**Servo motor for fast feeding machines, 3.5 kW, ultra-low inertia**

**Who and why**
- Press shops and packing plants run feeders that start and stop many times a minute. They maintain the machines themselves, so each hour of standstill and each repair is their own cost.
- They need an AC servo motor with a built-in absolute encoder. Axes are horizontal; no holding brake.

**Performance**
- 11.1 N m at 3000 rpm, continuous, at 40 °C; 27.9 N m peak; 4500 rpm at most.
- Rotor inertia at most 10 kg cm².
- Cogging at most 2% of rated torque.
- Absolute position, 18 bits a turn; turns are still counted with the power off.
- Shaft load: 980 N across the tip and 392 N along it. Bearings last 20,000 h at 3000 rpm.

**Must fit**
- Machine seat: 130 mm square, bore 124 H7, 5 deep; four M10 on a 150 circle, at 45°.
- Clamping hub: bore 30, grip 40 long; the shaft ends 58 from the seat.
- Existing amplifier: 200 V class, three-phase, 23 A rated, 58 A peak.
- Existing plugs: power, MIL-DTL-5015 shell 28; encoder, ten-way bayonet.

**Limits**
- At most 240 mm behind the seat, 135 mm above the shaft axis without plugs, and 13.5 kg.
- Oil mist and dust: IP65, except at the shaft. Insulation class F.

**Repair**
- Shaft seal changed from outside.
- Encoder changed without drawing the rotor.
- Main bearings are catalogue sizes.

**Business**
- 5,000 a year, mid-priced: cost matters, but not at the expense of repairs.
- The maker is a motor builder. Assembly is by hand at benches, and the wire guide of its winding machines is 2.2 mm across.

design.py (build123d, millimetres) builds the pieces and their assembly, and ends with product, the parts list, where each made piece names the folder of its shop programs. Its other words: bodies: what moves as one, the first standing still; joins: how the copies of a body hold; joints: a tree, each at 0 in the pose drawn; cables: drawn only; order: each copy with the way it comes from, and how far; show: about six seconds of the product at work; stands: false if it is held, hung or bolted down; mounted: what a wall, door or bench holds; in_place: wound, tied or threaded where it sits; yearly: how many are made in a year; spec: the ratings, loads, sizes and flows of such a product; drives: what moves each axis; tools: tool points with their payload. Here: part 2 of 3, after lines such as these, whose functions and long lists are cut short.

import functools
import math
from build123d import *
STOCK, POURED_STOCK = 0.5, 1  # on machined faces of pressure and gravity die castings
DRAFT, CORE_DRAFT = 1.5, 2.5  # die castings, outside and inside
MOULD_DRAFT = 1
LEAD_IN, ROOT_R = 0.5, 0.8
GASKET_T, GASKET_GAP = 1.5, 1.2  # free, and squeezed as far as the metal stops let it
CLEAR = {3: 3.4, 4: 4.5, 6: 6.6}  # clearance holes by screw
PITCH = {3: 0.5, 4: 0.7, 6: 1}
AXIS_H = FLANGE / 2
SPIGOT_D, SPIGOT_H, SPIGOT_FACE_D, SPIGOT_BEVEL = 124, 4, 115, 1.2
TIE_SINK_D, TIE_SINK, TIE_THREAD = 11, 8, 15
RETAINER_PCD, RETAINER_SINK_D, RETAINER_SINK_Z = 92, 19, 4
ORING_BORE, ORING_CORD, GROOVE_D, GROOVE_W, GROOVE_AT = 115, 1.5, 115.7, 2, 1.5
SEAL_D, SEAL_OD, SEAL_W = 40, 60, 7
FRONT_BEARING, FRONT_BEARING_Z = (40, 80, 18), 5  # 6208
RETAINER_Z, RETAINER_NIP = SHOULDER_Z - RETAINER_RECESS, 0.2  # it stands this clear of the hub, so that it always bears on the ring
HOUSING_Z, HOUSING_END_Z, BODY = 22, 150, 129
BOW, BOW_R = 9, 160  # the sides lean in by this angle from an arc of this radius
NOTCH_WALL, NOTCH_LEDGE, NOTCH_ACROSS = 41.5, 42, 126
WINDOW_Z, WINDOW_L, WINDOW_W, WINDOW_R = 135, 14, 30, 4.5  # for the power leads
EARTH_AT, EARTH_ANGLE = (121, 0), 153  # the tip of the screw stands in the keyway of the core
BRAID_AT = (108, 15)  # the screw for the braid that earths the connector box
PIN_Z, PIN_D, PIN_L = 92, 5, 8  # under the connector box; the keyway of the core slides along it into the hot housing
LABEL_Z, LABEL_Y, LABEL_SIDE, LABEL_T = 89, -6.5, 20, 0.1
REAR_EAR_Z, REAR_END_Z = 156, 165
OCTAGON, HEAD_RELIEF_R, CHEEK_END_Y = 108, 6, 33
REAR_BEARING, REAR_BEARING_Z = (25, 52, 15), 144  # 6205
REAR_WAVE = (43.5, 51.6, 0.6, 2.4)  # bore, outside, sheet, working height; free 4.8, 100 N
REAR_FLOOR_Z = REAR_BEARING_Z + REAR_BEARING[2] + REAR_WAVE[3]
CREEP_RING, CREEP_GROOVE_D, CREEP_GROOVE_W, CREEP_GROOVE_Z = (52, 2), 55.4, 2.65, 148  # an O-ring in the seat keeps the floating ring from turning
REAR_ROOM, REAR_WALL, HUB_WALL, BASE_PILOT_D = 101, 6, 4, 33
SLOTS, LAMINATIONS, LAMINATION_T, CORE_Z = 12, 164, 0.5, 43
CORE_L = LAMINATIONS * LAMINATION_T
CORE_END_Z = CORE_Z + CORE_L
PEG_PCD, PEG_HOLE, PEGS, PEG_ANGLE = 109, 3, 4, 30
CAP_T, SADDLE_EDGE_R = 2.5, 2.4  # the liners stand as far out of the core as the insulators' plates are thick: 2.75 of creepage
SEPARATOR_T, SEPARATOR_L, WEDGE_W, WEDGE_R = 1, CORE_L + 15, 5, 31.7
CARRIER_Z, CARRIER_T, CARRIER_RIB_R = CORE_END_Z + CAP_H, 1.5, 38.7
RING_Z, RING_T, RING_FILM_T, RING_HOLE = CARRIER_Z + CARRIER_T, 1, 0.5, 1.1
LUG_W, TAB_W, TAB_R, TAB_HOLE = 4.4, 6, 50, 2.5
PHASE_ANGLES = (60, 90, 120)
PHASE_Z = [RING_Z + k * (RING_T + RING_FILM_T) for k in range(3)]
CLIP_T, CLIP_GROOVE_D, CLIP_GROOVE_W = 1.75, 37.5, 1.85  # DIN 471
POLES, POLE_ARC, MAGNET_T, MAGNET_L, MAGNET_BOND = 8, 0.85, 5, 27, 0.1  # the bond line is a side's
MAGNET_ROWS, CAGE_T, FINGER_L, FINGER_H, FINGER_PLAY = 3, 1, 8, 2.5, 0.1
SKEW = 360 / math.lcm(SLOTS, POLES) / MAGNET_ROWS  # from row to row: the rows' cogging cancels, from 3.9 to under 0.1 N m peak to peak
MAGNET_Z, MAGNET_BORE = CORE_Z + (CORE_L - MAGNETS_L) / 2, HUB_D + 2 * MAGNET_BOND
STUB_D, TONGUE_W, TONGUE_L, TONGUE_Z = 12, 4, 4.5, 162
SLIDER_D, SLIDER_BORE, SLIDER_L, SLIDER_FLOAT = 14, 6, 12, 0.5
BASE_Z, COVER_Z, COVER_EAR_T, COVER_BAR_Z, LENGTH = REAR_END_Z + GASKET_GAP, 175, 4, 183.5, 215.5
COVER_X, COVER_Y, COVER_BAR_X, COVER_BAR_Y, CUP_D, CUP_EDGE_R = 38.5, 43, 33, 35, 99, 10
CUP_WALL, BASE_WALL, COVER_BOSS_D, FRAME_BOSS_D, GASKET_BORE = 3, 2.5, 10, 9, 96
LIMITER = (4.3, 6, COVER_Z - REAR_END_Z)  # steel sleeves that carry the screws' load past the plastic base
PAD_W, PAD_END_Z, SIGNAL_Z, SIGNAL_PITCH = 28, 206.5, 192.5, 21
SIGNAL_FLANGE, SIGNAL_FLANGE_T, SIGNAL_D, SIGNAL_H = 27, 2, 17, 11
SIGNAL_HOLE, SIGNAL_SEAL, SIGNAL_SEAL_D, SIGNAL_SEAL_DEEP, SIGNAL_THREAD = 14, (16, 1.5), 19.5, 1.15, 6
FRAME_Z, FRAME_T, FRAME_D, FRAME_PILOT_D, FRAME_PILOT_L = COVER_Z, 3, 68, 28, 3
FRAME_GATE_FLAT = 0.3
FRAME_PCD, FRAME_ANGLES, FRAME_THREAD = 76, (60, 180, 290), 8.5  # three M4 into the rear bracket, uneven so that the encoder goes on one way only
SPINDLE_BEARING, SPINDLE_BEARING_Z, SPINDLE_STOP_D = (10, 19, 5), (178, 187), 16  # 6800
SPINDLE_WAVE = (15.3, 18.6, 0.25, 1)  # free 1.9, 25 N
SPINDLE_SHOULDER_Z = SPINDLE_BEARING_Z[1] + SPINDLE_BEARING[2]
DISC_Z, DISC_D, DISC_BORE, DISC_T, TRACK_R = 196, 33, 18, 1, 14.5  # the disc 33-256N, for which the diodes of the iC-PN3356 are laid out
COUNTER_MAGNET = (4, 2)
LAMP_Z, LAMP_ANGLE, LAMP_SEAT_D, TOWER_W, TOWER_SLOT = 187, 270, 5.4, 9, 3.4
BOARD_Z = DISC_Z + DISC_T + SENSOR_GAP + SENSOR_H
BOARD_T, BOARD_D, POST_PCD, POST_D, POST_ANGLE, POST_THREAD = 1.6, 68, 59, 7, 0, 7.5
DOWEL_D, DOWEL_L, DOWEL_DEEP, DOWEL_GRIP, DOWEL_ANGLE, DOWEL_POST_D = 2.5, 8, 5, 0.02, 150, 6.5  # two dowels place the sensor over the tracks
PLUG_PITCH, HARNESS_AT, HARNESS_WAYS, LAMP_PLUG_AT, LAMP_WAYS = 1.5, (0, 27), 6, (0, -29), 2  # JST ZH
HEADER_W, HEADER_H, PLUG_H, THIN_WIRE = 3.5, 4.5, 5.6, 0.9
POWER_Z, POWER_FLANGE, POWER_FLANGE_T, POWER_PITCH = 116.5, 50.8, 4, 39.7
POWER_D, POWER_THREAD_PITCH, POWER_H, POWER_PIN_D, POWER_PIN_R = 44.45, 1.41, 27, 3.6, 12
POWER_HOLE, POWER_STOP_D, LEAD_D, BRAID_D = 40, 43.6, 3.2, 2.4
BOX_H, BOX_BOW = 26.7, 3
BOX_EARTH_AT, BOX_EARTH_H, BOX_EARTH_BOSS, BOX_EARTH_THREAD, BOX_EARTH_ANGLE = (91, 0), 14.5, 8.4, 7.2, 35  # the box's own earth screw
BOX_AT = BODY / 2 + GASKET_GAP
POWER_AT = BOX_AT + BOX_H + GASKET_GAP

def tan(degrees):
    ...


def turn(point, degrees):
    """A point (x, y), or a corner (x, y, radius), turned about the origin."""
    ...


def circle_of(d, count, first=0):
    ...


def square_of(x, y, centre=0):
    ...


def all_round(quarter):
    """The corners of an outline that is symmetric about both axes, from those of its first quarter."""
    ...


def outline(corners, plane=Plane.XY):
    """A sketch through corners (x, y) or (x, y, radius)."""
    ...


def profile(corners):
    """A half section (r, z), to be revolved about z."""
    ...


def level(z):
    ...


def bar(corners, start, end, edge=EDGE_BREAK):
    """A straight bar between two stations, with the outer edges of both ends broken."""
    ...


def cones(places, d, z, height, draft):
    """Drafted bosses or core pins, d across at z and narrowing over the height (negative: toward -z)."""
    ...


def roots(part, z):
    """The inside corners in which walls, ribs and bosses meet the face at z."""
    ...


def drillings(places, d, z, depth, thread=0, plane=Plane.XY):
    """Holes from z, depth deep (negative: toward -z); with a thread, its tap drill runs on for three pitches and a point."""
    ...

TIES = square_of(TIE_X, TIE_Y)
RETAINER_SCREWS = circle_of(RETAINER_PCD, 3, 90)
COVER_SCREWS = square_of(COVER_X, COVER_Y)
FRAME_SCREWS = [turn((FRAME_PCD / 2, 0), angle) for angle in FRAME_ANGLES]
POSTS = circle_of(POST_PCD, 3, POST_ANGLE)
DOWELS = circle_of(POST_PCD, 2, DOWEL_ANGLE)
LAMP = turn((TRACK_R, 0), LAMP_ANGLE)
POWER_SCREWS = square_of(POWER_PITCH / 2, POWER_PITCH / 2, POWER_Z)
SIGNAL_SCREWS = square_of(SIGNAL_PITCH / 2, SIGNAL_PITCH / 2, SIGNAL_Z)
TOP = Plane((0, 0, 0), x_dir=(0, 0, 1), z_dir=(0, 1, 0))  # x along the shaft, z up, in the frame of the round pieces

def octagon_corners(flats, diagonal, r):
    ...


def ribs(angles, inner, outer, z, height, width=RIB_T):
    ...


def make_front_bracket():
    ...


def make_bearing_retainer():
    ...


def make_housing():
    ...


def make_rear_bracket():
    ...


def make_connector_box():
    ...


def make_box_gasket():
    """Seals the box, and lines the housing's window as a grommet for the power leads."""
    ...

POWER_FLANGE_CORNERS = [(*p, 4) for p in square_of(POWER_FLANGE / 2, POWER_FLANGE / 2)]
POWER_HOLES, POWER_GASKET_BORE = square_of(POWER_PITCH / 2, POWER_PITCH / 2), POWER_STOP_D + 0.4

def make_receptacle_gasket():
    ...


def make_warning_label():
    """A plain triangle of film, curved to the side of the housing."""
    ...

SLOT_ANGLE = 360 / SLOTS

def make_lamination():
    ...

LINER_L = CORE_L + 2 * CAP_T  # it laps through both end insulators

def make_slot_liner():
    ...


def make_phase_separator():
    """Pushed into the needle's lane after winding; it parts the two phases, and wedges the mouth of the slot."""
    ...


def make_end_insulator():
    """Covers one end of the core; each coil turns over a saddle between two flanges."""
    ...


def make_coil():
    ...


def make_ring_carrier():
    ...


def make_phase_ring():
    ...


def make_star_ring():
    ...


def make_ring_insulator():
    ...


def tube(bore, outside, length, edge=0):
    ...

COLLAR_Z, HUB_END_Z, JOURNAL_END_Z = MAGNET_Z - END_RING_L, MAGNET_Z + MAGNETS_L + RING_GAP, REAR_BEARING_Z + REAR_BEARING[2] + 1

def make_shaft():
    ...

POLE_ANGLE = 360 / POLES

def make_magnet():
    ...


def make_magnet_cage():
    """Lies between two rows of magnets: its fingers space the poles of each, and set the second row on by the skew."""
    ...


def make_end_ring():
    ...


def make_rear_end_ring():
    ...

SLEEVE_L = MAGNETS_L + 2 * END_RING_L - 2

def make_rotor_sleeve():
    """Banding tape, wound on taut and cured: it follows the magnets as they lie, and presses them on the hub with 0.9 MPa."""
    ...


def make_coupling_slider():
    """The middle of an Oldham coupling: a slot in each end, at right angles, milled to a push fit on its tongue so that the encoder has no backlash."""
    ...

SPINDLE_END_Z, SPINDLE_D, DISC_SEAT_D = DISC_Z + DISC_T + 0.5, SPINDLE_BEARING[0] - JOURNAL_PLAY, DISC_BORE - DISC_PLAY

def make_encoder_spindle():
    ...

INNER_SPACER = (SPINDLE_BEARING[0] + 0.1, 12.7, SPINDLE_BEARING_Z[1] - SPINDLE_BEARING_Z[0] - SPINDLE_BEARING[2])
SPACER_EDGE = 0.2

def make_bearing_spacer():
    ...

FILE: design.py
def make_inner_spacer():
    """Stops the lower inner ring, and so sets the preload and the height of the disc."""
    return tube(*INNER_SPACER, SPACER_EDGE)


ENCODER_CORNERS = octagon_corners(OCTAGON, NOTCH_ACROSS, 2)
LIMITER_HOLE = LIMITER[1] + 0.2
BASE_TOP_Z, CUP_BORE = COVER_Z - GASKET_GAP, CUP_D - 2 * CUP_WALL


def encoder_gasket_corners():
    """An octagon, notched round each cover screw's sleeve: the seal runs inside the screws."""
    side, top = octagon_corners(OCTAGON - 0.4, NOTCH_ACROSS - 0.4, 2)[:2]
    (u, v), edge, r = turn((COVER_X, COVER_Y), -45), NOTCH_ACROSS / 2 - 0.2, LIMITER_HOLE / 2
    notch = [(edge, v - r, 0.5), (u - r, v - r, r - 0.1), (u - r, v + r, r - 0.1), (edge, v + r, 0.5)]
    return all_round([side, *[turn(corner, 45) for corner in notch], top])


def make_encoder_gasket():
    with BuildPart() as part:
        extrude(outline(encoder_gasket_corners()), GASKET_T)
        Hole(GASKET_BORE / 2)
    return part.part


def make_encoder_base():
    """A heat barrier between the motor and the encoder."""
    floor, deep = BASE_Z + BASE_WALL, BASE_TOP_Z - BASE_Z - BASE_WALL
    collar, bore, lip = BASE_PILOT_D / 2 - 0.05, FRAME_PILOT_D / 2 + 0.05, CUP_BORE / 2 - 0.35
    with BuildPart() as part:
        extrude(outline(ENCODER_CORNERS, level(BASE_Z)), BASE_TOP_Z - BASE_Z, taper=MOULD_DRAFT)
        inside = octagon_corners(OCTAGON - 2 * BASE_WALL, NOTCH_ACROSS - 2 * BASE_WALL, 1.5)
        extrude(outline(inside, level(BASE_TOP_Z)), -deep, taper=MOULD_DRAFT, mode=Mode.SUBTRACT)
        revolve(profile([(lip - 2.2, floor), (lip + 0.15, floor), (lip, COVER_Z + 1.5), (lip - 0.5, COVER_Z + 2), (lip - 2, COVER_Z + 2)]), Axis.Z)  # centres the cover
        add(cones(COVER_SCREWS, COVER_BOSS_D, floor, deep, MOULD_DRAFT))
        add(cones(FRAME_SCREWS, FRAME_BOSS_D, floor, FRAME_Z - floor, MOULD_DRAFT))
        revolve(profile([(0, REAR_END_Z - 2), (collar - LEAD_IN, REAR_END_Z - 2), (collar - 0.04, REAR_END_Z - 1.5), (collar, BASE_Z), (collar, floor), (collar - 0.15, FRAME_Z - 0.5), (0, FRAME_Z - 0.5)]), Axis.Z)
        fillet(roots(part, floor), 0.6)
        add(cones([(0, 0)], 2 * bore + 0.1, FRAME_Z, REAR_END_Z - 2 - FRAME_Z, MOULD_DRAFT / 1.5), mode=Mode.SUBTRACT)
        add(cones(COVER_SCREWS + FRAME_SCREWS, LIMITER_HOLE + 0.2, FRAME_Z, REAR_END_Z - FRAME_Z, MOULD_DRAFT / 1.5), mode=Mode.SUBTRACT)
    return part.part


FRAME_HUB_Z = SPINDLE_SHOULDER_Z


@functools.cache
def frame_casting():
    top, seat = FRAME_Z + FRAME_T, SPINDLE_BEARING[1] / 2
    with BuildPart() as part:
        with BuildSketch(level(FRAME_Z)) as plate:
            Circle(FRAME_D / 2)
            for angle in FRAME_ANGLES:
                with Locations(turn((FRAME_PCD / 4, 0), angle)):
                    SlotCenterToCenter(FRAME_PCD / 2, 9, rotation=angle)
            fillet(plate.vertices().filter_by(lambda v: abs(math.hypot(v.X, v.Y) - FRAME_D / 2) < 0.01 and abs(v.Y) > 0.01), 2)
            with Locations((FRAME_D / 2, 0)):
                Rectangle(2 * FRAME_GATE_FLAT, FRAME_D, mode=Mode.SUBTRACT)
        extrude(amount=FRAME_T, taper=2 * DRAFT)
        add(cones([(0, 0)], FRAME_PILOT_D, FRAME_Z, -FRAME_PILOT_L, 2 * DRAFT))
        add(cones([(0, 0)], 2 * seat + 7, top, FRAME_HUB_Z - top, DRAFT))
        add(cones(POSTS, POST_D + 1, top, BOARD_Z - top, DRAFT))
        add(cones(DOWELS, DOWEL_POST_D, top, BOARD_Z - top, DRAFT))
        with BuildSketch(level(top)):  # the lamp's tower
            with Locations(turn((TRACK_R / 2, 0), LAMP_ANGLE)):
                SlotCenterToCenter(TRACK_R, TOWER_W + 1, rotation=LAMP_ANGLE)
        extrude(amount=FRAME_HUB_Z - top, taper=DRAFT)
        add(ribs((POST_ANGLE, POST_ANGLE + 120), seat + 1, POST_PCD / 2, top, 6))
        fillet(roots(part, top), ROOT_R)
        revolve(profile([(0, FRAME_HUB_Z), (seat - STOCK, FRAME_HUB_Z), (seat - 2 * STOCK, SPINDLE_BEARING_Z[0] + STOCK), (SPINDLE_STOP_D / 2, SPINDLE_BEARING_Z[0] + STOCK),
                         (SPINDLE_STOP_D / 2 + 0.5, FRAME_Z - FRAME_PILOT_L), (0, FRAME_Z - FRAME_PILOT_L)]), Axis.Z, mode=Mode.SUBTRACT)
        with BuildSketch(level(FRAME_HUB_Z)):  # the lamp drops in with its wires on, which leave by this slot
            with Locations(turn((TRACK_R - LAMP_SEAT_D / 2 + 0.2 + TOWER_W, 0), LAMP_ANGLE)):
                SlotOverall(2 * TOWER_W, TOWER_SLOT, rotation=LAMP_ANGLE)
        extrude(amount=top + 1 - FRAME_HUB_Z, taper=DRAFT + 0.5, mode=Mode.SUBTRACT)
    return part.part


FRAME_SEAT_D = SPINDLE_BEARING[1] + 0.02


def make_encoder_frame():
    with BuildPart() as part:
        add(frame_casting())
        revolve(profile([(0, FRAME_HUB_Z), (FRAME_SEAT_D / 2 + LEAD_IN, FRAME_HUB_Z), (FRAME_SEAT_D / 2, FRAME_HUB_Z - LEAD_IN), (FRAME_SEAT_D / 2, SPINDLE_BEARING_Z[0]), (0, SPINDLE_BEARING_Z[0])]), Axis.Z, mode=Mode.SUBTRACT)
        add(drillings([LAMP], LAMP_SEAT_D, LAMP_Z, FRAME_HUB_Z - LAMP_Z), mode=Mode.SUBTRACT)
        add(drillings(DOWELS, DOWEL_D - DOWEL_GRIP, BOARD_Z, -DOWEL_DEEP - 1), mode=Mode.SUBTRACT)
        add(drillings(FRAME_SCREWS, CLEAR[4], FRAME_Z, FRAME_T), mode=Mode.SUBTRACT)
        add(drillings(POSTS, 3, BOARD_Z, -POST_THREAD, True), mode=Mode.SUBTRACT)
    return part.part


BOARD_HOLE, BOARD_DOWEL_HOLE = 3.2, DOWEL_D + 0.05


def make_encoder_board():
    with BuildPart() as part:
        with BuildSketch():
            Circle(BOARD_D / 2)
            with Locations(*POSTS):
                Circle(BOARD_HOLE / 2, mode=Mode.SUBTRACT)
            with Locations(*DOWELS):
                Circle(BOARD_DOWEL_HOLE / 2, mode=Mode.SUBTRACT)
        extrude(amount=BOARD_T)
    return part.part


PAD_H = OCTAGON / 2


@functools.cache
def cover_casting():
    deep, flat = LENGTH - COVER_Z, OCTAGON / 2 - COVER_EAR_T * tan(DRAFT + 0.5)
    with BuildPart() as part:
        extrude(outline(octagon_corners(OCTAGON, NOTCH_ACROSS, 2), level(COVER_Z)), COVER_EAR_T, taper=DRAFT + 0.5)
        cross = all_round([(flat, COVER_BAR_Y, 2.5), (COVER_BAR_X, COVER_BAR_Y), (COVER_BAR_X, flat, 2.5)])
        extrude(outline(cross, level(COVER_Z + COVER_EAR_T)), COVER_BAR_Z - COVER_Z - COVER_EAR_T, taper=DRAFT + 0.5)
        revolve(profile([(0, COVER_Z), (CUP_D / 2, COVER_Z), (CUP_D / 2 - deep * tan(1), LENGTH, CUP_EDGE_R), (0, LENGTH)]), Axis.Z)
        fillet(roots(part, COVER_BAR_Z), ROOT_R)
        pad = [(PAD_W / 2 + 0.5, PAD_H + 1, 1), (-PAD_W / 2 - 0.5, PAD_H + 1, 1), (-PAD_W / 2 - 0.5, CUP_BORE / 2 - 5), (PAD_W / 2 + 0.5, CUP_BORE / 2 - 5)]
        extrude(outline(pad, level(COVER_Z)), PAD_END_Z - COVER_Z, taper=1)
        revolve(profile([(0, COVER_Z), (CUP_BORE / 2, COVER_Z), (CUP_BORE / 2 - deep * tan(1.6), LENGTH - CUP_WALL, CUP_EDGE_R - CUP_WALL), (0, LENGTH - CUP_WALL)]), Axis.Z, mode=Mode.SUBTRACT)
    return part.part


def make_encoder_cover():
    with BuildPart() as part:
        add(cover_casting())
        add(bar(ENCODER_CORNERS, COVER_Z, LENGTH + 1), mode=Mode.INTERSECT)  # faces the pad, and breaks the outer edge of the joint face
        add(drillings([(SIGNAL_Z, 0)], SIGNAL_HOLE, PAD_H, -PAD_H / 2, plane=TOP), mode=Mode.SUBTRACT)
        add(drillings([(SIGNAL_Z, 0)], SIGNAL_SEAL_D, PAD_H, -SIGNAL_SEAL_DEEP, plane=TOP), mode=Mode.SUBTRACT)
        add(drillings(SIGNAL_SCREWS, 3, PAD_H, -SIGNAL_THREAD, True, TOP), mode=Mode.SUBTRACT)
        add(drillings(COVER_SCREWS, CLEAR[4], COVER_Z, COVER_EAR_T), mode=Mode.SUBTRACT)
    return part.part


# ---------------------------------------------------------------- Bought parts


def cap_screw(d, length):
    """ISO 4762."""
    head, key = {4: (7, 3), 6: (10, 5)}[d]
    with BuildPart() as part:
        tip = 0.6 * PITCH[d]
        revolve(profile([(0, -length), (d / 2 - tip, -length), (d / 2, tip - length), (d / 2, 0), (head / 2, 0), (head / 2, 0.9 * d), (0.45 * head, d), (0, d)]), Axis.Z)
        with BuildSketch(level(d)):
            RegularPolygon(key / 2, 6, major_radius=False)
        extrude(amount=-0.55 * d, mode=Mode.SUBTRACT)
    return part.part


def pan_screw(d, length):
    """ISO 7045."""
    head, high = {3: (5.6, 2.4), 4: (8, 3.1)}[d]
    with BuildPart() as part:
        tip = 0.6 * PITCH[d]
        revolve(profile([(0, -length), (d / 2 - tip, -length), (d / 2, tip - length), (d / 2, 0), (head / 2, 0), (head / 2, high, 0.55 * high), (0, high)]), Axis.Z)
        with BuildSketch(level(high)):
            Rectangle(d, d / 5)
            Rectangle(d / 5, d)
        extrude(amount=-0.5 * high, mode=Mode.SUBTRACT)
    return part.part


def make_flange_screw():
    return cap_screw(6, 25)


def make_retainer_screw():
    return cap_screw(6, 25)


def make_rear_screw():
    return cap_screw(6, 16)


def make_cover_screw():
    return cap_screw(4, 20)


def make_frame_screw():
    return cap_screw(4, 20)


def make_box_screw():
    return cap_screw(4, 40)


def make_earth_screw():
    return pan_screw(4, 8)


def make_board_screw():
    return pan_screw(3, 8)


def make_receptacle_screw():
    return pan_screw(3, 8)


SEAL_WASHER_T, WASHER_T, LOCK_WASHER_T, EARTH_WASHER_T = 1, 0.5, 0.8, 0.9


def make_retainer_screw_seal():
    return tube(6.7, 11, SEAL_WASHER_T)


def make_box_screw_seal():
    return tube(4.6, 9, SEAL_WASHER_T)


def make_plain_washer():
    return tube(3.2, 6, WASHER_T)


def split_washer(bore, outside, t):
    """DIN 127 B, pressed flat."""
    with BuildPart() as part:
        add(tube(bore, outside, t))
        with Locations(Location((outside / 2, 0, t / 2), (30, 0, 0))):
            Box(outside / 2, 0.26, 4 * t, mode=Mode.SUBTRACT)
    return part.part


def make_lock_washer():
    return split_washer(3.6, 6.2, LOCK_WASHER_T)


def make_earth_washer():
    return split_washer(4.6, 7.6, EARTH_WASHER_T)


def make_compression_limiter():
    return tube(*LIMITER)


def make_stator_pin():
    """ISO 8752, as fitted; its slot lies in the line of the torque."""
    with BuildPart() as part:
        r = PIN_D / 2
        revolve(profile([(r - 1, 0), (r - 0.5, 0), (r, -1), (r, 1 - PIN_L), (r - 0.5, -PIN_L), (r - 1, -PIN_L)]), Axis.Z)
        Box(0.6, PIN_D, PIN_L, align=(Align.CENTER, Align.MAX, Align.MAX), mode=Mode.SUBTRACT)
    return part.part


def make_board_dowel():
    """ISO 2338."""
    with BuildPart() as part:
        Cylinder(DOWEL_D / 2, DOWEL_L, align=(Align.CENTER, Align.CENTER, Align.MIN))
        chamfer(part.edges().filter_by(GeomType.CIRCLE), DOWEL_D / 10)
    return part.part


def ball_path(size, r):
    """The part of the balls' path that runs in the inner raceway."""
    w = size[2]
    return [(r + 0.1, 0.3 * w), (r + 0.1, 0.7 * w), (r - 0.12 * w, 0.5 * w, 0.12 * w)]


def inner_ring(size, across):
    with BuildPart() as part:
        add(tube(size[0], across, size[2], size[2] / 20))
        revolve(profile(ball_path(size, across / 2)), Axis.Z, mode=Mode.SUBTRACT)
    return part.part


def outer_ring(size, across):
    """The outer ring with the balls and both seals."""
    bore, r, w, edge = across / 2 + 0.2, size[1] / 2, size[2], size[2] / 20
    land = r - (r - bore) * 0.4
    with BuildPart() as part:
        revolve(profile([(bore, edge), (land, edge), (land, 0), (r - edge, 0), (r, edge), (r, w - edge), (r - edge, w), (land, w), (land, w - edge), (bore, w - edge)]), Axis.Z)
        revolve(profile(ball_path(size, bore - 0.08)), Axis.Z)
    return part.part


def make_front_bearing_inner():
    return inner_ring(FRONT_BEARING, 52.6)


def make_front_bearing_outer():
    return outer_ring(FRONT_BEARING, 52.6)


def make_rear_bearing_inner():
    return inner_ring(REAR_BEARING, 33.6)


def make_rear_bearing_outer():
    return outer_ring(REAR_BEARING, 33.6)


def make_spindle_bearing_inner():
    return inner_ring(SPINDLE_BEARING, 12.9)


def make_spindle_bearing_outer():
    return outer_ring(SPINDLE_BEARING, 12.9)


def make_oil_seal():
    """DIN 3760, with a dust lip and a garter spring; the air side lies on z = 0."""
    r, out = SEAL_D / 2, SEAL_OD / 2
    case = [(out - 3.4, 0), (out - 0.4, 0), (out, 0.5), (out, SEAL_W - 0.7), (out - 0.7, SEAL_W), (out - 2.2, SEAL_W), (out - 2.4, 3.2), (r + 2.2, 3.2)]
    lips = [(r + 2.2, 6.6), (r + 1.6, 6.6), (r, 5), (r + 1.2, 2.4), (r, 1), (r, 0.4), (r + 2.6, 0.4), (r + 3, 1.4), (out - 3.8, 1.4)]
    with BuildPart() as part:
        revolve(profile(case + lips), Axis.Z)
        with Locations((0, 0, 4.8)):
            Torus(r + 2.5, 0.55)
    return part.part


def wave_washer(bore, outside, t, high):
    wave = (high - t) / 2
    rims = [Edge.make_spline([(*turn((d / 2, 0), a), wave + wave * math.cos(math.radians(3 * a))) for a in range(0, 360, 10)], periodic=True) for d in (bore, outside)]
    with BuildPart() as part:
        extrude(Face.make_surface_from_curves(*rims), t, dir=(0, 0, 1))
    return part.part


def make_rear_wave_washer():
    return wave_washer(*REAR_WAVE)


def make_spindle_wave_washer():
    return wave_washer(*SPINDLE_WAVE)


def make_circlip():
    inner, width, lug, wide, gap = CLIP_GROOVE_D / 2, 4.4, 6, 5, 5.6
    across = (gap + wide) / 2
    with BuildPart() as part:
        with BuildSketch():
            with Locations((0, 0.2 * width)):
                Circle(inner + 0.8 * width)
            with Locations((-across, -0.6 * inner), (across, -0.6 * inner)):
                Rectangle(wide, inner + lug, align=(Align.CENTER, Align.MAX))
            Circle(inner + lug, mode=Mode.INTERSECT)
            Circle(inner, mode=Mode.SUBTRACT)
            Rectangle(gap, inner + 2 * lug, align=(Align.CENTER, Align.MAX), mode=Mode.SUBTRACT)
            with Locations((-across, -inner - 2.8), (across, -inner - 2.8)):
                Circle(1.25, mode=Mode.SUBTRACT)
        extrude(amount=CLIP_T)
    return part.part


def o_ring(bore, cord):
    with BuildPart() as part:
        Torus((bore + cord) / 2, cord / 2)
    return part.part


def make_bracket_o_ring():
    return o_ring(ORING_BORE, ORING_CORD)


def make_bearing_o_ring():
    return o_ring(*CREEP_RING)


def make_receptacle_o_ring():
    return o_ring(*SIGNAL_SEAL)


POWER_CONTACTS = [*circle_of(2 * POWER_PIN_R, 8), (0, 0)]  # nine of size 8, eight of them on an even ring
POWER_INSERT_Z, POWER_BACK_Z = 9, -8


def make_power_receptacle():
    """The shell with its insert; the flange lies on z = 0."""
    crest, root, first = POWER_D / 2, POWER_D / 2 - 0.8, POWER_FLANGE_T + 2.5
    thread = [p for k in range(12) for p in ((root, first + k * POWER_THREAD_PITCH), (crest, first + (k + 0.45) * POWER_THREAD_PITCH), (crest, first + (k + 0.55) * POWER_THREAD_PITCH))]
    mouth, back = POWER_D / 2 - 2.8, POWER_HOLE / 2 - 1
    with BuildPart() as part:
        extrude(outline(POWER_FLANGE_CORNERS), POWER_FLANGE_T)
        revolve(profile([(0, POWER_BACK_Z), (back, POWER_BACK_Z), (back, 1), (root, 1), *thread, (root - 0.5, POWER_H - 3), (root - 0.5, POWER_H - 0.4), (root - 0.9, POWER_H),
                         (mouth, POWER_H), (mouth, POWER_INSERT_Z), (0, POWER_INSERT_Z)]), Axis.Z)
        with Locations((-mouth, 0, POWER_INSERT_Z)):
            Box(2.6, 2.4, POWER_H - POWER_INSERT_Z - 2, align=(Align.CENTER, Align.CENTER, Align.MIN))  # the polarising key
        add(drillings(POWER_HOLES, CLEAR[4], 0, POWER_FLANGE_T), mode=Mode.SUBTRACT)
        add(drillings(POWER_CONTACTS, POWER_PIN_D, POWER_BACK_Z, POWER_INSERT_Z - POWER_BACK_Z), mode=Mode.SUBTRACT)
    return part.part


def make_power_contact():
    r, tip, floor = POWER_PIN_D / 2, POWER_H - 4.5, POWER_BACK_Z + 6
    with BuildPart() as part:
        revolve(profile([(0, floor), (r - 0.5, floor), (r - 0.5, POWER_BACK_Z), (r, POWER_BACK_Z), (r, tip, 1.5), (0, tip)]), Axis.Z)
    return part.part


SIGNAL_CONTACTS = circle_of(7, 8, 22.5) + circle_of(2.6, 2)
SIGNAL_CUP_Z = -11


def make_encoder_receptacle():
    """Ten pins in a bayonet shell; the flange lies on z = 0."""
    r, back = SIGNAL_D / 2, SIGNAL_HOLE / 2 - 0.2
    with BuildPart() as part:
        extrude(outline([(*p, 2) for p in square_of(SIGNAL_FLANGE / 2, SIGNAL_FLANGE / 2)]), SIGNAL_FLANGE_T)
        revolve(profile([(0, SIGNAL_CUP_Z + 3), (back, SIGNAL_CUP_Z + 3), (back, 1), (r, 1), (r, SIGNAL_H - 2.5), (r - 0.5, SIGNAL_H - 2), (r - 0.5, SIGNAL_H, 0.4), (r - 1.8, SIGNAL_H), (r - 1.8, 3), (0, 3)]), Axis.Z)
        with BuildSketch(level(SIGNAL_H)):
            with PolarLocations(r - 1.8, 4):
                Rectangle(1.2, 2.4)  # keyways
        extrude(amount=-6, mode=Mode.SUBTRACT)
        with Locations((0, 0, SIGNAL_H - 4)), PolarLocations(r, 4, 45):
            Cylinder(1, 1.6, rotation=(0, 90, 0))  # bayonet studs
        add(drillings(SIGNAL_CONTACTS, 0.9, SIGNAL_CUP_Z, SIGNAL_H - 3 - SIGNAL_CUP_Z))
        add(drillings(square_of(SIGNAL_PITCH / 2, SIGNAL_PITCH / 2), CLEAR[3], 0, SIGNAL_FLANGE_T), mode=Mode.SUBTRACT)
    return part.part


TERMINAL_T, TERMINAL_BARREL, TERMINAL_L = 1, 5.6, 13.7
BOX_LUG_H = BOX_AT + BOX_EARTH_H - TERMINAL_T


def make_earth_terminal():
    with BuildPart() as part:
        with BuildSketch():
            Circle(9.5 / 2)
            Rectangle(8.1, 0.85 * TERMINAL_BARREL, align=(Align.MIN, Align.CENTER))
            Circle(4.3 / 2, mode=Mode.SUBTRACT)
        extrude(amount=TERMINAL_T)
        with BuildSketch(Plane.YZ.offset(TERMINAL_L)):
            with Locations((0, TERMINAL_BARREL / 2 + 0.05)):
                Circle(TERMINAL_BARREL / 2)
                Circle(TERMINAL_BARREL / 2 - TERMINAL_T, mode=Mode.SUBTRACT)
        extrude(amount=-6.2)
    return part.part


def header(ways):
    """A shrouded pin header, with a keyway in one wall."""
    length = PLUG_PITCH * (ways + 1)
    with BuildPart() as part:
        Box(length, HEADER_W, HEADER_H, align=(Align.CENTER, Align.CENTER, Align.MIN))
        with BuildSketch(level(HEADER_H)):
            Rectangle(length - 1, HEADER_W - 1)
            Rectangle(PLUG_PITCH, HEADER_W, align=(Align.CENTER, Align.MIN))
        extrude(amount=1 - HEADER_H, mode=Mode.SUBTRACT)
    return part.part


def plug(ways):
    with BuildPart() as part:
        with BuildSketch(level(1)):
            Rectangle(PLUG_PITCH * (ways + 1) - 1, HEADER_W - 1)
            Rectangle(PLUG_PITCH, HEADER_W / 2, align=(Align.CENTER, Align.MIN))  # the key
        extrude(amount=PLUG_H - 1)
    return part.part


def make_harness_header():
    return header(HARNESS_WAYS)


def make_harness_plug():
    return plug(HARNESS_WAYS)


def make_lamp_header():
    return header(LAMP_WAYS)


def make_lamp_plug():
    return plug(LAMP_WAYS)


def make_code_disc():
    return tube(DISC_BORE, DISC_D, DISC_T)


LAMP_LEADS, LAMP_LEAD_L = 2.54, 2


def make_lamp():
    """A TO-46 can whose lens makes a parallel beam, wider than the three tracks; the flange lies on z = 0."""
    with BuildPart() as part:
        revolve(profile([(0, 0), (2.67, 0), (2.67, 0.4), (2.35, 0.4), (2.35, 4), (2, 4), (1.2, 5.2, 2), (0, 5.2)]), Axis.Z)
        with GridLocations(LAMP_LEADS, 0, 2, 1):
            Cylinder(0.22, LAMP_LEAD_L, align=(Align.CENTER, Align.CENTER, Align.MAX))
    return part.part


def make_counter_magnet():
    with BuildPart() as part:
        Cylinder(COUNTER_MAGNET[0] / 2, COUNTER_MAGNET[1], align=(Align.CENTER, Align.CENTER, Align.MIN))
    return part.part


# ---------------------------------------------------------------- Assembly

MOTOR = Plane((0, 0, AXIS_H), x_dir=(-1, 0, 0), z_dir=(0, 1, 0)).location


def at(z=0, place=(0, 0), angle=0, flip=False):
    """The place of a piece that lies about the shaft, or beside it; flip turns its z toward the output end."""
    return MOTOR * Pos(*place, z) * Rot(0, 0, angle) * Rot(180 * flip, 0, 0)


def on_top(height, place=(0, 0), angle=0):
    return MOTOR * TOP.location * Location((*place, height), (0, 0, angle))


if __name__ == "__main__":
    squeeze = (GASKET_T - GASKET_GAP) / 2
    lamination, liner, coil, insulator, magnet = make_lamination(), make_slot_liner(), make_coil(), make_end_insulator(), make_magnet()
    separator, cage = make_phase_separator(), make_magnet_cage()
    teeth = [SLOT_ANGLE * k for k in range(SLOTS)]

    rows = [(MAGNET_Z + k * (MAGNET_L + CAGE_T), k * SKEW) for k in range(MAGNET_ROWS)]
    lugs = [on_top(BODY / 2, EARTH_AT, EARTH_ANGLE), on_top(BODY / 2, BRAID_AT), on_top(BOX_LUG_H, BOX_EARTH_AT, BOX_EARTH_ANGLE)]
    seats = [lugs[0] * Pos(0, 0, TERMINAL_T), lugs[1] * Pos(0, 0, TERMINAL_T), lugs[2] * Rot(180, 0, 0)]
    label_at = at(place=(BOW_R - BODY / 2, 0), angle=-math.degrees(LABEL_Y / BOW_R)) * Plane((-BOW_R, 0, LABEL_Z), x_dir=(0, 0, 1), z_dir=(-1, 0, 0)).location
    assembly = Compound(children=[
        at() * make_front_bracket(),  # Front bracket-1
        at() * make_housing(),  # Housing-1
        at() * make_rear_bracket(),  # Rear bracket-1
        at(RETAINER_Z) * make_bearing_retainer(),  # Bearing retainer-1
        at(-SPIGOT_H) * make_oil_seal(),  # Oil seal-1
        at(FRONT_BEARING_Z) * make_front_bearing_outer(),  # Front bearing outer-1
        at(FRONT_BEARING_Z) * make_front_bearing_inner(),  # Front bearing inner-1
        at(REAR_BEARING_Z) * make_rear_bearing_outer(),  # Rear bearing outer-1
        at(REAR_BEARING_Z) * make_rear_bearing_inner(),  # Rear bearing inner-1
        at(REAR_FLOOR_Z - REAR_WAVE[3]) * make_rear_wave_washer(),  # Rear wave washer-1
        at(CREEP_GROOVE_Z + CREEP_GROOVE_W / 2) * make_bearing_o_ring(),  # Bearing O-ring-1
        *[at(z + way * (GROOVE_AT + GROOVE_W / 2)) * make_bracket_o_ring() for z, way in ((HOUSING_Z, 1), (HOUSING_END_Z, -1))],  # Bracket O-ring
        *[at(TIE_SINK, p, flip=True) * make_flange_screw() for p in TIES],  # Flange screw
        *[at(RETAINER_SINK_Z, p, flip=True) * make_retainer_screw_seal() for p in RETAINER_SCREWS],  # Retainer screw seal
        *[at(RETAINER_SINK_Z - SEAL_WASHER_T, p, flip=True) * make_retainer_screw() for p in RETAINER_SCREWS],  # Retainer screw
        *[at(REAR_EAR_Z, p) * make_rear_screw() for p in TIES],  # Rear screw
        label_at * make_warning_label(),  # Warning label-1
        *[at(CORE_Z + k * LAMINATION_T) * lamination for k in range(LAMINATIONS)],  # Lamination
        on_top(BODY / 2, (PIN_Z, 0)) * make_stator_pin(),  # Stator pin-1
        *[at(CORE_Z - CAP_T, angle=a + SLOT_ANGLE / 2) * liner for a in teeth],  # Slot liner
        at(CORE_Z, angle=PEG_ANGLE, flip=True) * insulator,  # End insulator-1
        at(CORE_END_Z, angle=PEG_ANGLE) * insulator,  # End insulator-2
        *[at(angle=a) * coil for a in teeth],  # Coil
        *[at(CORE_Z + (CORE_L - SEPARATOR_L) / 2, angle=a + SLOT_ANGLE / 2) * separator for a in teeth],  # Phase separator
        at(CARRIER_Z) * make_ring_carrier(),  # Ring carrier-1
        at(RING_Z) * make_star_ring(),  # Star ring-1
        *[at(z, angle=a) * make_phase_ring() for z, a in zip(PHASE_Z, PHASE_ANGLES)],  # Phase ring
        *[at(z + RING_T) * make_ring_insulator() for z in PHASE_Z[:-1]],  # Ring insulator
        at() * make_shaft(),  # Shaft-1
        at(FRONT_BEARING_Z - CLIP_T) * make_circlip(),  # Circlip-1
        at(COLLAR_Z) * make_end_ring(),  # End ring-1
        *[at(z, angle=skew + k * POLE_ANGLE) * magnet for z, skew in rows for k in range(POLES)],  # Magnet
        *[at(z + MAGNET_L, angle=skew) * cage for z, skew in rows[:-1]],  # Magnet cage
        at(HUB_END_Z) * make_rear_end_ring(),  # Rear end ring-1
        at(CORE_Z + (CORE_L - SLEEVE_L) / 2) * make_rotor_sleeve(),  # Rotor sleeve-1
        at(TONGUE_Z + SLIDER_FLOAT) * make_coupling_slider(),  # Coupling slider-1
        on_top(BODY / 2 - squeeze) * make_box_gasket(),  # Box gasket-1
        on_top(BOX_AT) * make_connector_box(),  # Connector box-1
        on_top(BOX_AT + BOX_H - squeeze, (POWER_Z, 0)) * make_receptacle_gasket(),  # Receptacle gasket-1
        on_top(POWER_AT, (POWER_Z, 0)) * make_power_receptacle(),  # Power receptacle-1
        *[on_top(POWER_AT, (POWER_Z + x, y)) * make_power_contact() for x, y in POWER_CONTACTS],  # Power contact
        *[on_top(POWER_AT + POWER_FLANGE_T, p) * make_box_screw_seal() for p in POWER_SCREWS],  # Box screw seal
        *[on_top(POWER_AT + POWER_FLANGE_T + SEAL_WASHER_T, p) * make_box_screw() for p in POWER_SCREWS],  # Box screw
        *[lug * make_earth_terminal() for lug in lugs],  # Earth terminal
        *[seat * make_earth_washer() for seat in seats],  # Earth washer
        *[seat * Pos(0, 0, EARTH_WASHER_T) * make_earth_screw() for seat in seats],  # Earth screw
        *[at(z - squeeze) * make_encoder_gasket() for z in (REAR_END_Z, BASE_TOP_Z)],  # Encoder gasket
        at() * make_encoder_base(),  # Encoder base-1
        *[at(REAR_END_Z, p) * make_compression_limiter() for p in COVER_SCREWS + FRAME_SCREWS],  # Compression limiter
        at() * make_encoder_frame(),  # Encoder frame-1
        *[at(FRAME_Z + FRAME_T, p) * make_frame_screw() for p in FRAME_SCREWS],  # Frame screw
        at() * make_encoder_spindle(),  # Encoder spindle-1
        *[at(z) * make_spindle_bearing_outer() for z in SPINDLE_BEARING_Z],  # Spindle bearing outer
        *[at(z) * make_spindle_bearing_inner() for z in SPINDLE_BEARING_Z],  # Spindle bearing inner
        at(SPINDLE_BEARING_Z[0] + SPINDLE_BEARING[2]) * make_bearing_spacer(),  # Bearing spacer-1
        at(SPINDLE_BEARING_Z[0] + SPINDLE_BEARING[2]) * make_inner_spacer(),  # Inner spacer-1
        at(SPINDLE_BEARING_Z[1] - SPINDLE_WAVE[3]) * make_spindle_wave_washer(),  # Spindle wave washer-1
        at(DISC_Z) * make_code_disc(),  # Code disc-1
        at(SPINDLE_END_Z - COUNTER_MAGNET[1]) * make_counter_magnet(),  # Counter magnet-1
        at(LAMP_Z, LAMP, LAMP_ANGLE) * make_lamp(),  # Lamp-1
        *[at(BOARD_Z - DOWEL_DEEP, p) * make_board_dowel() for p in DOWELS],  # Board dowel
        at(BOARD_Z) * make_encoder_board(),  # Encoder board-1
        *[at(BOARD_Z + BOARD_T, p) * make_board_screw() for p in POSTS],  # Board screw
        at(BOARD_Z + BOARD_T, HARNESS_AT) * make_harness_header(),  # Harness header-1
        at(BOARD_Z + BOARD_T, HARNESS_AT) * make_harness_plug(),  # Harness plug-1
        at(BOARD_Z + BOARD_T, LAMP_PLUG_AT) * make_lamp_header(),  # Lamp header-1
        at(BOARD_Z + BOARD_T, LAMP_PLUG_AT) * make_lamp_plug(),  # Lamp plug-1
        at() * make_encoder_cover(),  # Encoder cover-1
        *[at(COVER_Z + COVER_EAR_T, p) * make_cover_screw() for p in COVER_SCREWS],  # Cover screw
        on_top(PAD_H - SIGNAL_SEAL_DEEP / 2, (SIGNAL_Z, 0)) * make_receptacle_o_ring(),  # Receptacle O-ring-1
        on_top(PAD_H, (SIGNAL_Z, 0)) * make_encoder_receptacle(),  # Encoder receptacle-1
        *[on_top(PAD_H + SIGNAL_FLANGE_T, p) * make_plain_washer() for p in SIGNAL_SCREWS],  # Plain washer
        *[on_top(PAD_H + SIGNAL_FLANGE_T + WASHER_T, p) * make_lock_washer() for p in SIGNAL_SCREWS],  # Lock washer
        *[on_top(PAD_H + SIGNAL_FLANGE_T + WASHER_T + LOCK_WASHER_T, p) * make_receptacle_screw() for p in SIGNAL_SCREWS],  # Receptacle screw
    ])


def copies(name, count):
    return [f"{name}-{k + 1}" for k in range(count)]


def way(corners, r):
    """A cable's way through corners (across, up, station), each rounded to the radius r."""
    points = [Vector(-x, z, y + AXIS_H) for x, y, z in corners]
    headings = [(b - a).normalized() for a, b in zip(points, points[1:])]
    stations = [(points[0], headings[0])]
    for p, a, b in zip(points[1:], headings, headings[1:]):
        half = math.acos(a.dot(b)) / 2
        leg, sag = r * math.tan(half), r / math.cos(half) - r
        stations += [(p - a * leg, a), (p + (b - a).normalized() * sag, (a + b).normalized()), (p + b * leg, b)]
    stations.append((points[-1], headings[-1]))
    return [["frame", list(p), list(heading)] for k, (p, heading) in enumerate(stations) if not k or (p - stations[k - 1][0]).length > 0.3]


LEAD_BEND, BRAID_BEND, BEND = 10, 7.3, 3.5  # radii of the power leads, the earth braid and the thin wires
LEAD_Z, LEAD_PITCH = PHASE_Z[1] + RING_T, (9, 5)  # the leads' spacing under the window and over it
CONTACT_H = POWER_AT + POWER_BACK_Z
LOOP_OUT, LOOP_BACK, LOOP_Z = 15.5, -14, 85  # the four leads lie one over another in a loop in the front of the box
LOOP_H, RISER_H = (66.3, 70.3, 73.6, 77), (73, 70.3, 73.6, 75)  # tier by tier: in the loop, and under the contact


def loop_to(contact, tier):
    """Round the front of the box, and up into a contact. Drawn out, the loop lets the receptacle be wired 40 mm above the box."""
    z, x = POWER_CONTACTS[contact]
    return [(LOOP_BACK, LOOP_H[tier], LOOP_Z), (x, RISER_H[tier], POWER_Z + z), (x, CONTACT_H, POWER_Z + z)]


def power_lead(phase, contact, tier):
    """From a phase ring's tab, up through the grommet and forward into the loop."""
    x, y = turn((TAB_R + TAB_W / 2 + 0.5, 0), PHASE_ANGLES[phase])
    under, over = [pitch * (1 - phase) for pitch in LEAD_PITCH]
    inward = [(under, y + (x - under) * x / y, LEAD_Z - 0.2)] if under else []
    h = LOOP_H[tier]
    return way([(x, y, LEAD_Z), *inward, (over, h, WINDOW_Z + 1.5), (LOOP_OUT - over / 2, h, LOOP_Z), *loop_to(contact, tier)], LEAD_BEND)


def earth_lead(contact):
    """From the ring terminal on the housing, lowest in the loop."""
    (z, x), (along, across) = EARTH_AT, turn((1, 0), EARTH_ANGLE)
    return way([(x + across * TERMINAL_L, BODY / 2 + TERMINAL_BARREL / 2, z + along * TERMINAL_L), (x + across * (LOOP_Z - z) / along, LOOP_H[0], LOOP_Z), *loop_to(contact, 0)], LEAD_BEND)


def earth_braid():
    """From the box's terminal over the leads, and back down to the housing's second one; it is screwed on with the box tipped on its side."""
    (z, x), (along, across) = BOX_EARTH_AT, turn((1, 0), BOX_EARTH_ANGLE)
    high, low, end, lane = BOX_LUG_H + TERMINAL_BARREL / 2, BODY / 2 + TERMINAL_BARREL / 2, BRAID_AT[0] + TERMINAL_L, BRAID_AT[1]
    return way([(x + across * TERMINAL_L, high, z + along * TERMINAL_L), (lane, high, z + along * (lane - x) / across), (lane, high, end + BRAID_BEND), (lane, low, end + BRAID_BEND), (lane, low, end)], BRAID_BEND)


PLUG_TOP_Z, LOOP_Y = BOARD_Z + BOARD_T + PLUG_H, -16


def harness_wire(k):
    """From a pin of the encoder receptacle, past the edge of the board and into the plug, by a loop that lets the cover come off first."""
    pin_z, pin_x = sorted(SIGNAL_CONTACTS[:8], key=lambda p: (round(p[1], 2), p[0]))[(0, 1, 3, 5, 6, 7)[k]]
    x, y = HARNESS_AT[0] + PLUG_PITCH * (k - (HARNESS_WAYS - 1) / 2), HARNESS_AT[1]
    start, low, over = PAD_H + SIGNAL_CUP_Z, PLUG_TOP_Z - BEND, PLUG_TOP_Z + BEND
    lane, top = start - BEND - (2 * THIN_WIRE if pin_z < 0 else 0), over + 1.5
    loop = [(lane, top), (LOOP_Y, top), (LOOP_Y, low), (y - 2 * BEND, low), (y - 2 * BEND, over), (y, over), (y, PLUG_TOP_Z)]
    return way([(pin_x, start, SIGNAL_Z + pin_z), (pin_x, lane, SIGNAL_Z + pin_z), *[(x, *p) for p in loop]], BEND)


def lamp_wire(side):
    """From a lead of the lamp, out of the tower's slot, over the frame and round the edge of the board, down into the plug."""
    y, x, lane, over = LAMP[1] + side * LAMP_LEADS / 2, side * PLUG_PITCH / 2, -BOARD_D / 2 - BEND, PLUG_TOP_Z + BEND
    low = LAMP_Z - LAMP_LEAD_L - BEND - (1.5 * THIN_WIRE if side > 0 else 0)
    return way([(0, y, LAMP_Z - LAMP_LEAD_L), (0, y, low), (x, lane, low), (x, lane, over), (x, LAMP_PLUG_AT[1], over), (x, LAMP_PLUG_AT[1], PLUG_TOP_Z)], BEND)


PAINT, BLACK = "#22343b paint", "blackened steel"
LAMINATION_STACK, MAGNETS = copies("Lamination", LAMINATIONS), copies("Magnet", POLES * MAGNET_ROWS)
FRONT, REAR, UP, DOWN, RIGHT = [0, -1, 0], [0, 1, 0], [0, 0, 1], [0, 0, -1], [1, 0, 0]
POWER_CONNECTOR = "circular power connector, box mount, MIL-DTL-5015 insert 28-84, 9 crimp pins of size 8, 500 V 46 A"


def made(folder, material, finish, **more):
    return {"folder": folder, "material": material, "finish": finish, **more}


def bought(name, material, finish, grams, **more):
    return {"bought": name, "material": material, "finish": finish, "grams": grams, **more}


def put(names, side, travel):
    return {"put": names if isinstance(names, list) else [names], "from": side, "travel": travel}


product = {
    "name": "AC servo motor, 3.5 kW, ultra-low inertia",
    "yearly": 5000,
    "pieces": {
        "Front bracket": made("front_bracket", "aluminium A356", "aluminium"),  # its edges are painted like the housing, and only the turned faces are bright
        "Housing": made("housing", "aluminium 6063-T6", PAINT),
        "Rear bracket": made("rear_bracket", "aluminium A380", PAINT),
        "Connector box": made("connector_box", "aluminium A380", PAINT),
        "Bearing retainer": made("bearing_retainer", "structural steel S355", "zinc steel"),
        "Box gasket": made("box_gasket", "rubber FKM", "black rubber"),
        "Receptacle gasket": made("receptacle_gasket", "rubber FKM", "black rubber"),
        "Warning label": made("warning_label", "PET", "#f0b020 plastic"),
        "Lamination": made("lamination", "electrical steel M400-50A", "steel"),
        "Slot liner": made("slot_liner", "PET", "white plastic"),  # the film is faced with aramid paper for class F
        "End insulator": made("end_insulator", "PPS-GF40", "#e6dcc0 plastic"),
        "Coil": made("coil", "copper", "copper"),  # enamelled wire, laid on its tooth by a needle winder and not bent apart from it
        "Phase separator": made("phase_separator", "PPS-GF40", "#e6dcc0 plastic"),
        "Ring carrier": made("ring_carrier", "PPS-GF40", "#e6dcc0 plastic"),
        "Star ring": made("star_ring", "copper", "copper"),
        "Phase ring": made("phase_ring", "copper", "copper"),
        "Ring insulator": made("ring_insulator", "PET", "white plastic"),  # the same laminate
        "Shaft": made("shaft", "steel C45", "bright steel"),
        "End ring": made("end_ring", "brass C360", "brass"),  # each rotor is balanced by drilling into both rings
        "Rear end ring": made("rear_end_ring", "brass C360", "brass"),
        "Magnet cage": made("magnet_cage", "PPS-GF40", "#e6dcc0 plastic"),
        "Coupling slider": made("coupling_slider", "PPS-GF40", "#8a6a3c plastic"),
        "Encoder gasket": made("encoder_gasket", "rubber FKM", "black rubber"),
        "Encoder base": made("encoder_base", "PPS-GF40", "black plastic"),
        "Encoder frame": made("encoder_frame", "aluminium A380", "aluminium"),
        "Encoder spindle": made("encoder_spindle", "stainless steel 303", "stainless steel"),
        "Bearing spacer": made("bearing_spacer", "aluminium 6061-T6", "aluminium"),
        "Inner spacer": made("inner_spacer", "aluminium 6061-T6", "aluminium"),
        "Encoder board": made("encoder_board", "FR4", "green"),
        "Encoder cover": made("encoder_cover", "aluminium A380", PAINT),
        "Magnet": bought("magnet, sintered NdFeB N48SH, arc 56.2 x 46.2 x 27, 38 degrees, nickel plated", "neodymium", "nickel", 17.3),  # magnetised on the rotor, north and south by turns
        "Rotor sleeve": bought("rotor banding tape, glass fibre in B-stage resin, class H, 10 x 0.3, wound at 250 N", "glass fibre", "#c8b878 plastic", 8.5),
        "Front bearing outer": bought("deep groove ball bearing 6208-2RZ, 40 x 80 x 18", "steel", "bright steel", 265),
        "Front bearing inner": bought("deep groove ball bearing 6208-2RZ, 40 x 80 x 18", "steel", "bright steel", 105),
        "Rear bearing outer": {"bought": "BEARING 6205"},  # both main bearings are sealed, with C3 play and grease for 150 C
        "Rear bearing inner": {"bought": "BEARING 6205"},
        "Spindle bearing outer": {"bought": "BEARING 6800"},
        "Spindle bearing inner": {"bought": "BEARING 6800"},
        "Rear wave washer": bought("wave spring washer for bearing 6205, 51.6 x 43.5 x 0.6, 100 N", "spring steel", "bright steel", 2.85, flexible=True),
        "Spindle wave washer": bought("wave spring washer for bearing 626, 18.6 x 15.3 x 0.25, 25 N", "spring steel", "bright steel", 0.17, flexible=True),
        "Circlip": bought("shaft circlip DIN 471 40 x 1.75, groove 37.5 x 1.85", "spring steel", "blackened spring steel", 6),
        "Oil seal": bought("rotary shaft seal 40 x 60 x 7, type AS, fkm", "rubber", "black rubber", 25),
        "Bracket O-ring": {"bought": "ORING 115x1.5", "material": "rubber FKM"},
        "Bearing O-ring": {"bought": "ORING 52x2", "material": "rubber FKM"},
        "Receptacle O-ring": {"bought": "ORING 16x1.5"},
        "Power receptacle": bought(POWER_CONNECTOR, "aluminium", "#151c20 paint", 62),  # its four holes are opened from 3.7 to take M4
        "Power contact": bought(POWER_CONNECTOR, "brass", "silver", 2.4),
        "Encoder receptacle": bought("circular signal connector, bayonet, flange 27, 10 pins, 30 V 3 A", "zinc", "nickel", 17),
        "Earth terminal": bought("crimp ring terminal M4, bare, 2.6-6.6 mm2", "copper, tinned", "tin", 1.5),
        "Code disc": bought("encoder code disc 33-256N, chrome on glass, 33 x 18 x 1, nonius tracks of 256, 255 and 240 lines at radius 14.5", "glass", "clear", 1.5),  # chrome toward the sensor
        "Lamp": bought("collimated infrared encoder LED iC-TL85, TO-46 with lens, 850 nm, 1.5 V 0.03 W", "steel", "nickel", 0.3),
        "Board dowel": {"bought": "ISO2338 2.5x8"},
        "Harness header": bought("wire-to-board connector JST ZH, 6 ways, 1 A", "nylon", "white plastic", 0.2),
        "Harness plug": bought("wire-to-board connector JST ZH, 6 ways, 1 A", "nylon", "white plastic", 0.2),
        "Lamp header": bought("wire-to-board connector JST ZH, 2 ways, 1 A", "nylon", "white plastic", 0.1),
        "Lamp plug": bought("wire-to-board connector JST ZH, 2 ways, 1 A", "nylon", "white plastic", 0.1),
        "Counter magnet": bought("magnet, sintered NdFeB N35SH, disc 4 x 2, magnetised across its diameter", "neodymium", "nickel", 0.19),
        "Stator pin": bought("slotted spring pin ISO 8752 5 x 8, heavy duty, 17.54 kN", "spring steel", "oiled spring steel", 0.7),
        "Compression limiter": bought("spacer tube for M4, 4.3 x 6 x 10, stainless steel", "stainless steel", "stainless steel", 1.1),
        "Flange screw": {"bought": "ISO4762 M6x25", "finish": BLACK},
        "Retainer screw": {"bought": "ISO4762 M6x25", "finish": BLACK},
        "Rear screw": {"bought": "ISO4762 M6x16", "finish": PAINT},
        "Cover screw": {"bought": "ISO4762 M4x20", "finish": PAINT},
        "Frame screw": {"bought": "ISO4762 M4x20", "finish": BLACK},
        "Box screw": {"bought": "ISO4762 M4x40", "finish": PAINT},
        "Retainer screw seal": bought("bonded seal M6, 6.7 x 11 x 1, fkm", "steel", BLACK, 0.35),
        "Box screw seal": bought("bonded seal M4, 4.6 x 9 x 1, fkm", "steel", PAINT, 0.27),
        "Earth screw": {"bought": "ISO7045 M4x8", "finish": "zinc steel"},
        "Earth washer": bought("spring lock washer M4, DIN 127 B, 4.1 x 7.6 x 0.9", "spring steel", "zinc steel", 0.19),
        "Board screw": {"bought": "ISO7045 M3x8", "finish": "zinc steel"},
        "Receptacle screw": {"bought": "ISO7045 M3x8", "finish": "brass"},
        "Plain washer": bought("small washer M3, ISO 7092, 3.2 x 6 x 0.5", "steel", "brass", 0.08),
        "Lock washer": bought("spring lock washer M3, DIN 127 B, 3.1 x 6.2 x 0.8", "spring steel", "brass", 0.11),
    },
    "bodies": {
        "frame": ["Housing-1"],
        "rotor": ["Shaft-1", "Circlip-1", "End ring-1", "Rear end ring-1", *MAGNETS, *copies("Magnet cage", MAGNET_ROWS - 1), "Rotor sleeve-1", "Front bearing inner-1", "Rear bearing inner-1", "Coupling slider-1",
                  "Encoder spindle-1", *copies("Spindle bearing inner", 2), "Inner spacer-1", "Code disc-1", "Counter magnet-1"],
    },
    "joins": [  # every screw that has no lock washer goes in with thread-locking compound
        *[[a, b, "glue"] for a, b in zip(LAMINATION_STACK, LAMINATION_STACK[1:])],  # the strip's bonding varnish, baked
        *[[sheet, "Housing-1", "press"] for sheet in LAMINATION_STACK],  # the housing is heated to 150 C and shrinks on
        ["Stator pin-1", "Housing-1", "press"],
        # What glues liners, separators, insulators and carrier is the varnish in which the wound stator is dipped and baked
        *[[liner, LAMINATION_STACK[LAMINATIONS // 2], "glue"] for liner in copies("Slot liner", SLOTS)],
        *[[*pair, "glue"] for pair in zip(copies("Phase separator", SLOTS), copies("Slot liner", SLOTS))],
        ["End insulator-1", LAMINATION_STACK[0], "glue"], ["End insulator-2", LAMINATION_STACK[-1], "glue"],
        *[[coil, "End insulator-2", "linked"] for coil in copies("Coil", SLOTS)],
        *[[coil, "Star ring-1", "crimp"] for coil in copies("Coil", SLOTS)],  # each eye is hot-crimped on its wire, through the enamel
        *[[coil, f"Phase ring-{(k + 1) % 3 + 1}", "crimp"] for k, coil in enumerate(copies("Coil", SLOTS))],
        ["Ring carrier-1", "End insulator-2", "glue"],
        *[[ring, "Shaft-1", "press"] for ring in ("End ring-1", "Rear end ring-1", "Front bearing inner-1", "Rear bearing inner-1")],  # put on warm
        *[[piece, "Shaft-1", "glue"] for piece in (*MAGNETS, *copies("Magnet cage", MAGNET_ROWS - 1))],  # toughened epoxy, with glass beads that keep the bond line
        *[["Rotor sleeve-1", piece, "glue"] for piece in ("End ring-1", *MAGNETS, "Rear end ring-1")],  # by the tape's own resin
        *[[ring, "Encoder spindle-1", "glue"] for ring in copies("Spindle bearing inner", 2)],
        ["Code disc-1", "Encoder spindle-1", "glue"], ["Counter magnet-1", "Encoder spindle-1", "glue"],
        ["Spindle bearing outer-1", "Encoder frame-1", "glue"], ["Lamp-1", "Encoder frame-1", "glue"], *[[dowel, "Encoder frame-1", "press"] for dowel in copies("Board dowel", 2)],
        ["Harness header-1", "Encoder board-1", "solder"], ["Lamp header-1", "Encoder board-1", "solder"],
        ["Circlip-1", "Shaft-1", "snap"], ["Oil seal-1", "Front bracket-1", "press"], ["Warning label-1", "Housing-1", "glue"],
    ],
    "joints": [{"name": "shaft", "type": "hinge", "on": "frame", "moves": "rotor", "at": [0, 0, AXIS_H], "axis": REAR}],
    # With the magnets at 110 C the winding gives 11.1 N m at 20.3 A and 29 N m at 58 A; cold, at 4500 rpm, it asks 170 V between lines.
    "drives": [{"joint": "shaft", "by": ["Coil-1", "Magnet-1"], "rated": 11.1, "peak": 27.9, "speed": 4500 * 6, "brake": False}],  # all twelve coils drive all the magnets
    # Rails, all from the separate amplifier, which also holds the fuses, the overload trip, the stop input and the dynamic brake:
    #   U, V, W: 200 V class, 23 A rated, 58 A peak; power receptacle -> three 3.5 mm2 leads -> phase rings -> four coils each -> star ring
    #   Earth: power receptacle -> a 3.5 mm2 lead -> a ring terminal on bare metal of the housing; a 3.5 mm2 braid, on screws of its own, from the housing to the box
    #   5 V, 0.1 A, with ground, the RS-485 pair and the shield: encoder receptacle -> six-way harness -> board, whose regulator gives 3.3 V
    #   Battery 3.6 V: the same harness -> the turn counter; lamp, up to 25 mA: the current sink Q1 on the board -> two wires. No brake, fan or button.
    "cables": [
        *[{"d": LEAD_D, "finish": f"{colour} plastic", "through": power_lead(*lead)} for colour, *lead in (("red", 0, 7, 1), ("white", 1, 6, 2), ("black", 2, 5, 3))],
        {"d": LEAD_D, "finish": "green plastic", "through": earth_lead(8)},
        {"d": BRAID_D, "finish": "green plastic", "through": earth_braid()},
        *[{"d": THIN_WIRE, "finish": f"{colour} plastic", "through": harness_wire(k)} for k, colour in enumerate(("red", "black", "blue", "white", "yellow", "green"))],
        *[{"d": THIN_WIRE, "finish": f"{colour} plastic", "through": lamp_wire(side)} for side, colour in ((-1, "red"), (1, "black"))],
    ],
    "order": [
        {"group": "stator", "steps": [
            {"put": LAMINATION_STACK[:1]},
            *[put(sheet, REAR, 2) for sheet in LAMINATION_STACK[1:]],
            put(copies("Slot liner", SLOTS), REAR, LINER_L + 5),
            put("End insulator-1", FRONT, 10), put("End insulator-2", REAR, 10),
            {"put": copies("Coil", SLOTS), "in_place": "wound"}, put(copies("Phase separator", SLOTS), REAR, SEPARATOR_L + 10),
            put("Ring carrier-1", REAR, 15), put("Star ring-1", REAR, 15),
            put("Phase ring-1", REAR, 15), put("Ring insulator-1", REAR, 15), put("Phase ring-2", REAR, 15), put("Ring insulator-2", REAR, 15), put("Phase ring-3", REAR, 15)]},
        {"group": "rotor", "steps": [
            {"put": ["Shaft-1"]}, put("End ring-1", REAR, 135),
            put(MAGNETS[:POLES], REAR, 130), put("Magnet cage-1", REAR, 110), put(MAGNETS[POLES:2 * POLES], REAR, 100), put("Magnet cage-2", REAR, 80), put(MAGNETS[2 * POLES:], REAR, 75),
            put("Rear end ring-1", REAR, 50), {"put": ["Rotor sleeve-1"], "in_place": "wound"},
            put("Bearing retainer-1", FRONT, 95), put(["Front bearing inner-1", "Front bearing outer-1"], FRONT, 90), put("Circlip-1", FRONT, 70),
            put(["Rear bearing inner-1", "Rear bearing outer-1"], REAR, 30)]},
        {"group": "front", "steps": [
            {"put": ["Front bracket-1"]}, put("Bracket O-ring-1", REAR, 10), put("@rotor", REAR, 95),
            put(copies("Retainer screw seal", 3), FRONT, 15), put(copies("Retainer screw", 3), FRONT, 40)]},
        {"group": "spindle", "steps": [
            {"put": ["Encoder spindle-1"]}, put(["Spindle bearing inner-2", "Spindle bearing outer-2"], FRONT, 25), put("Inner spacer-1", FRONT, 20), put("Spindle wave washer-1", FRONT, 20),
            put("Bearing spacer-1", FRONT, 20), put(["Spindle bearing inner-1", "Spindle bearing outer-1"], FRONT, 15), put("Counter magnet-1", REAR, 5)]},
        {"group": "board", "steps": [{"put": ["Encoder board-1"]}, put(["Harness header-1", "Lamp header-1"], REAR, 5)]},
        {"group": "encoder", "steps": [
            {"put": ["Encoder frame-1"]}, put("Lamp-1", REAR, 20), put(copies("Board dowel", 2), REAR, 10), put("@spindle", REAR, 30), put("Code disc-1", REAR, 10),
            put("@board", REAR, 10), put(copies("Board screw", 3), REAR, 15), put("Lamp plug-1", REAR, 8)]},
        {"group": "cover", "steps": [
            {"put": ["Encoder cover-1"]}, put("Receptacle O-ring-1", UP, 5), put("Encoder receptacle-1", UP, 15),
            put(copies("Plain washer", 4), UP, 15), put(copies("Lock washer", 4), UP, 15), put(copies("Receptacle screw", 4), UP, 20)]},
        {"put": ["Housing-1"]},
        put("Stator pin-1", UP, 12), put("@stator", FRONT, 130), put("@front", FRONT, 155), put(copies("Flange screw", 4), FRONT, 40), put("Oil seal-1", FRONT, 65),
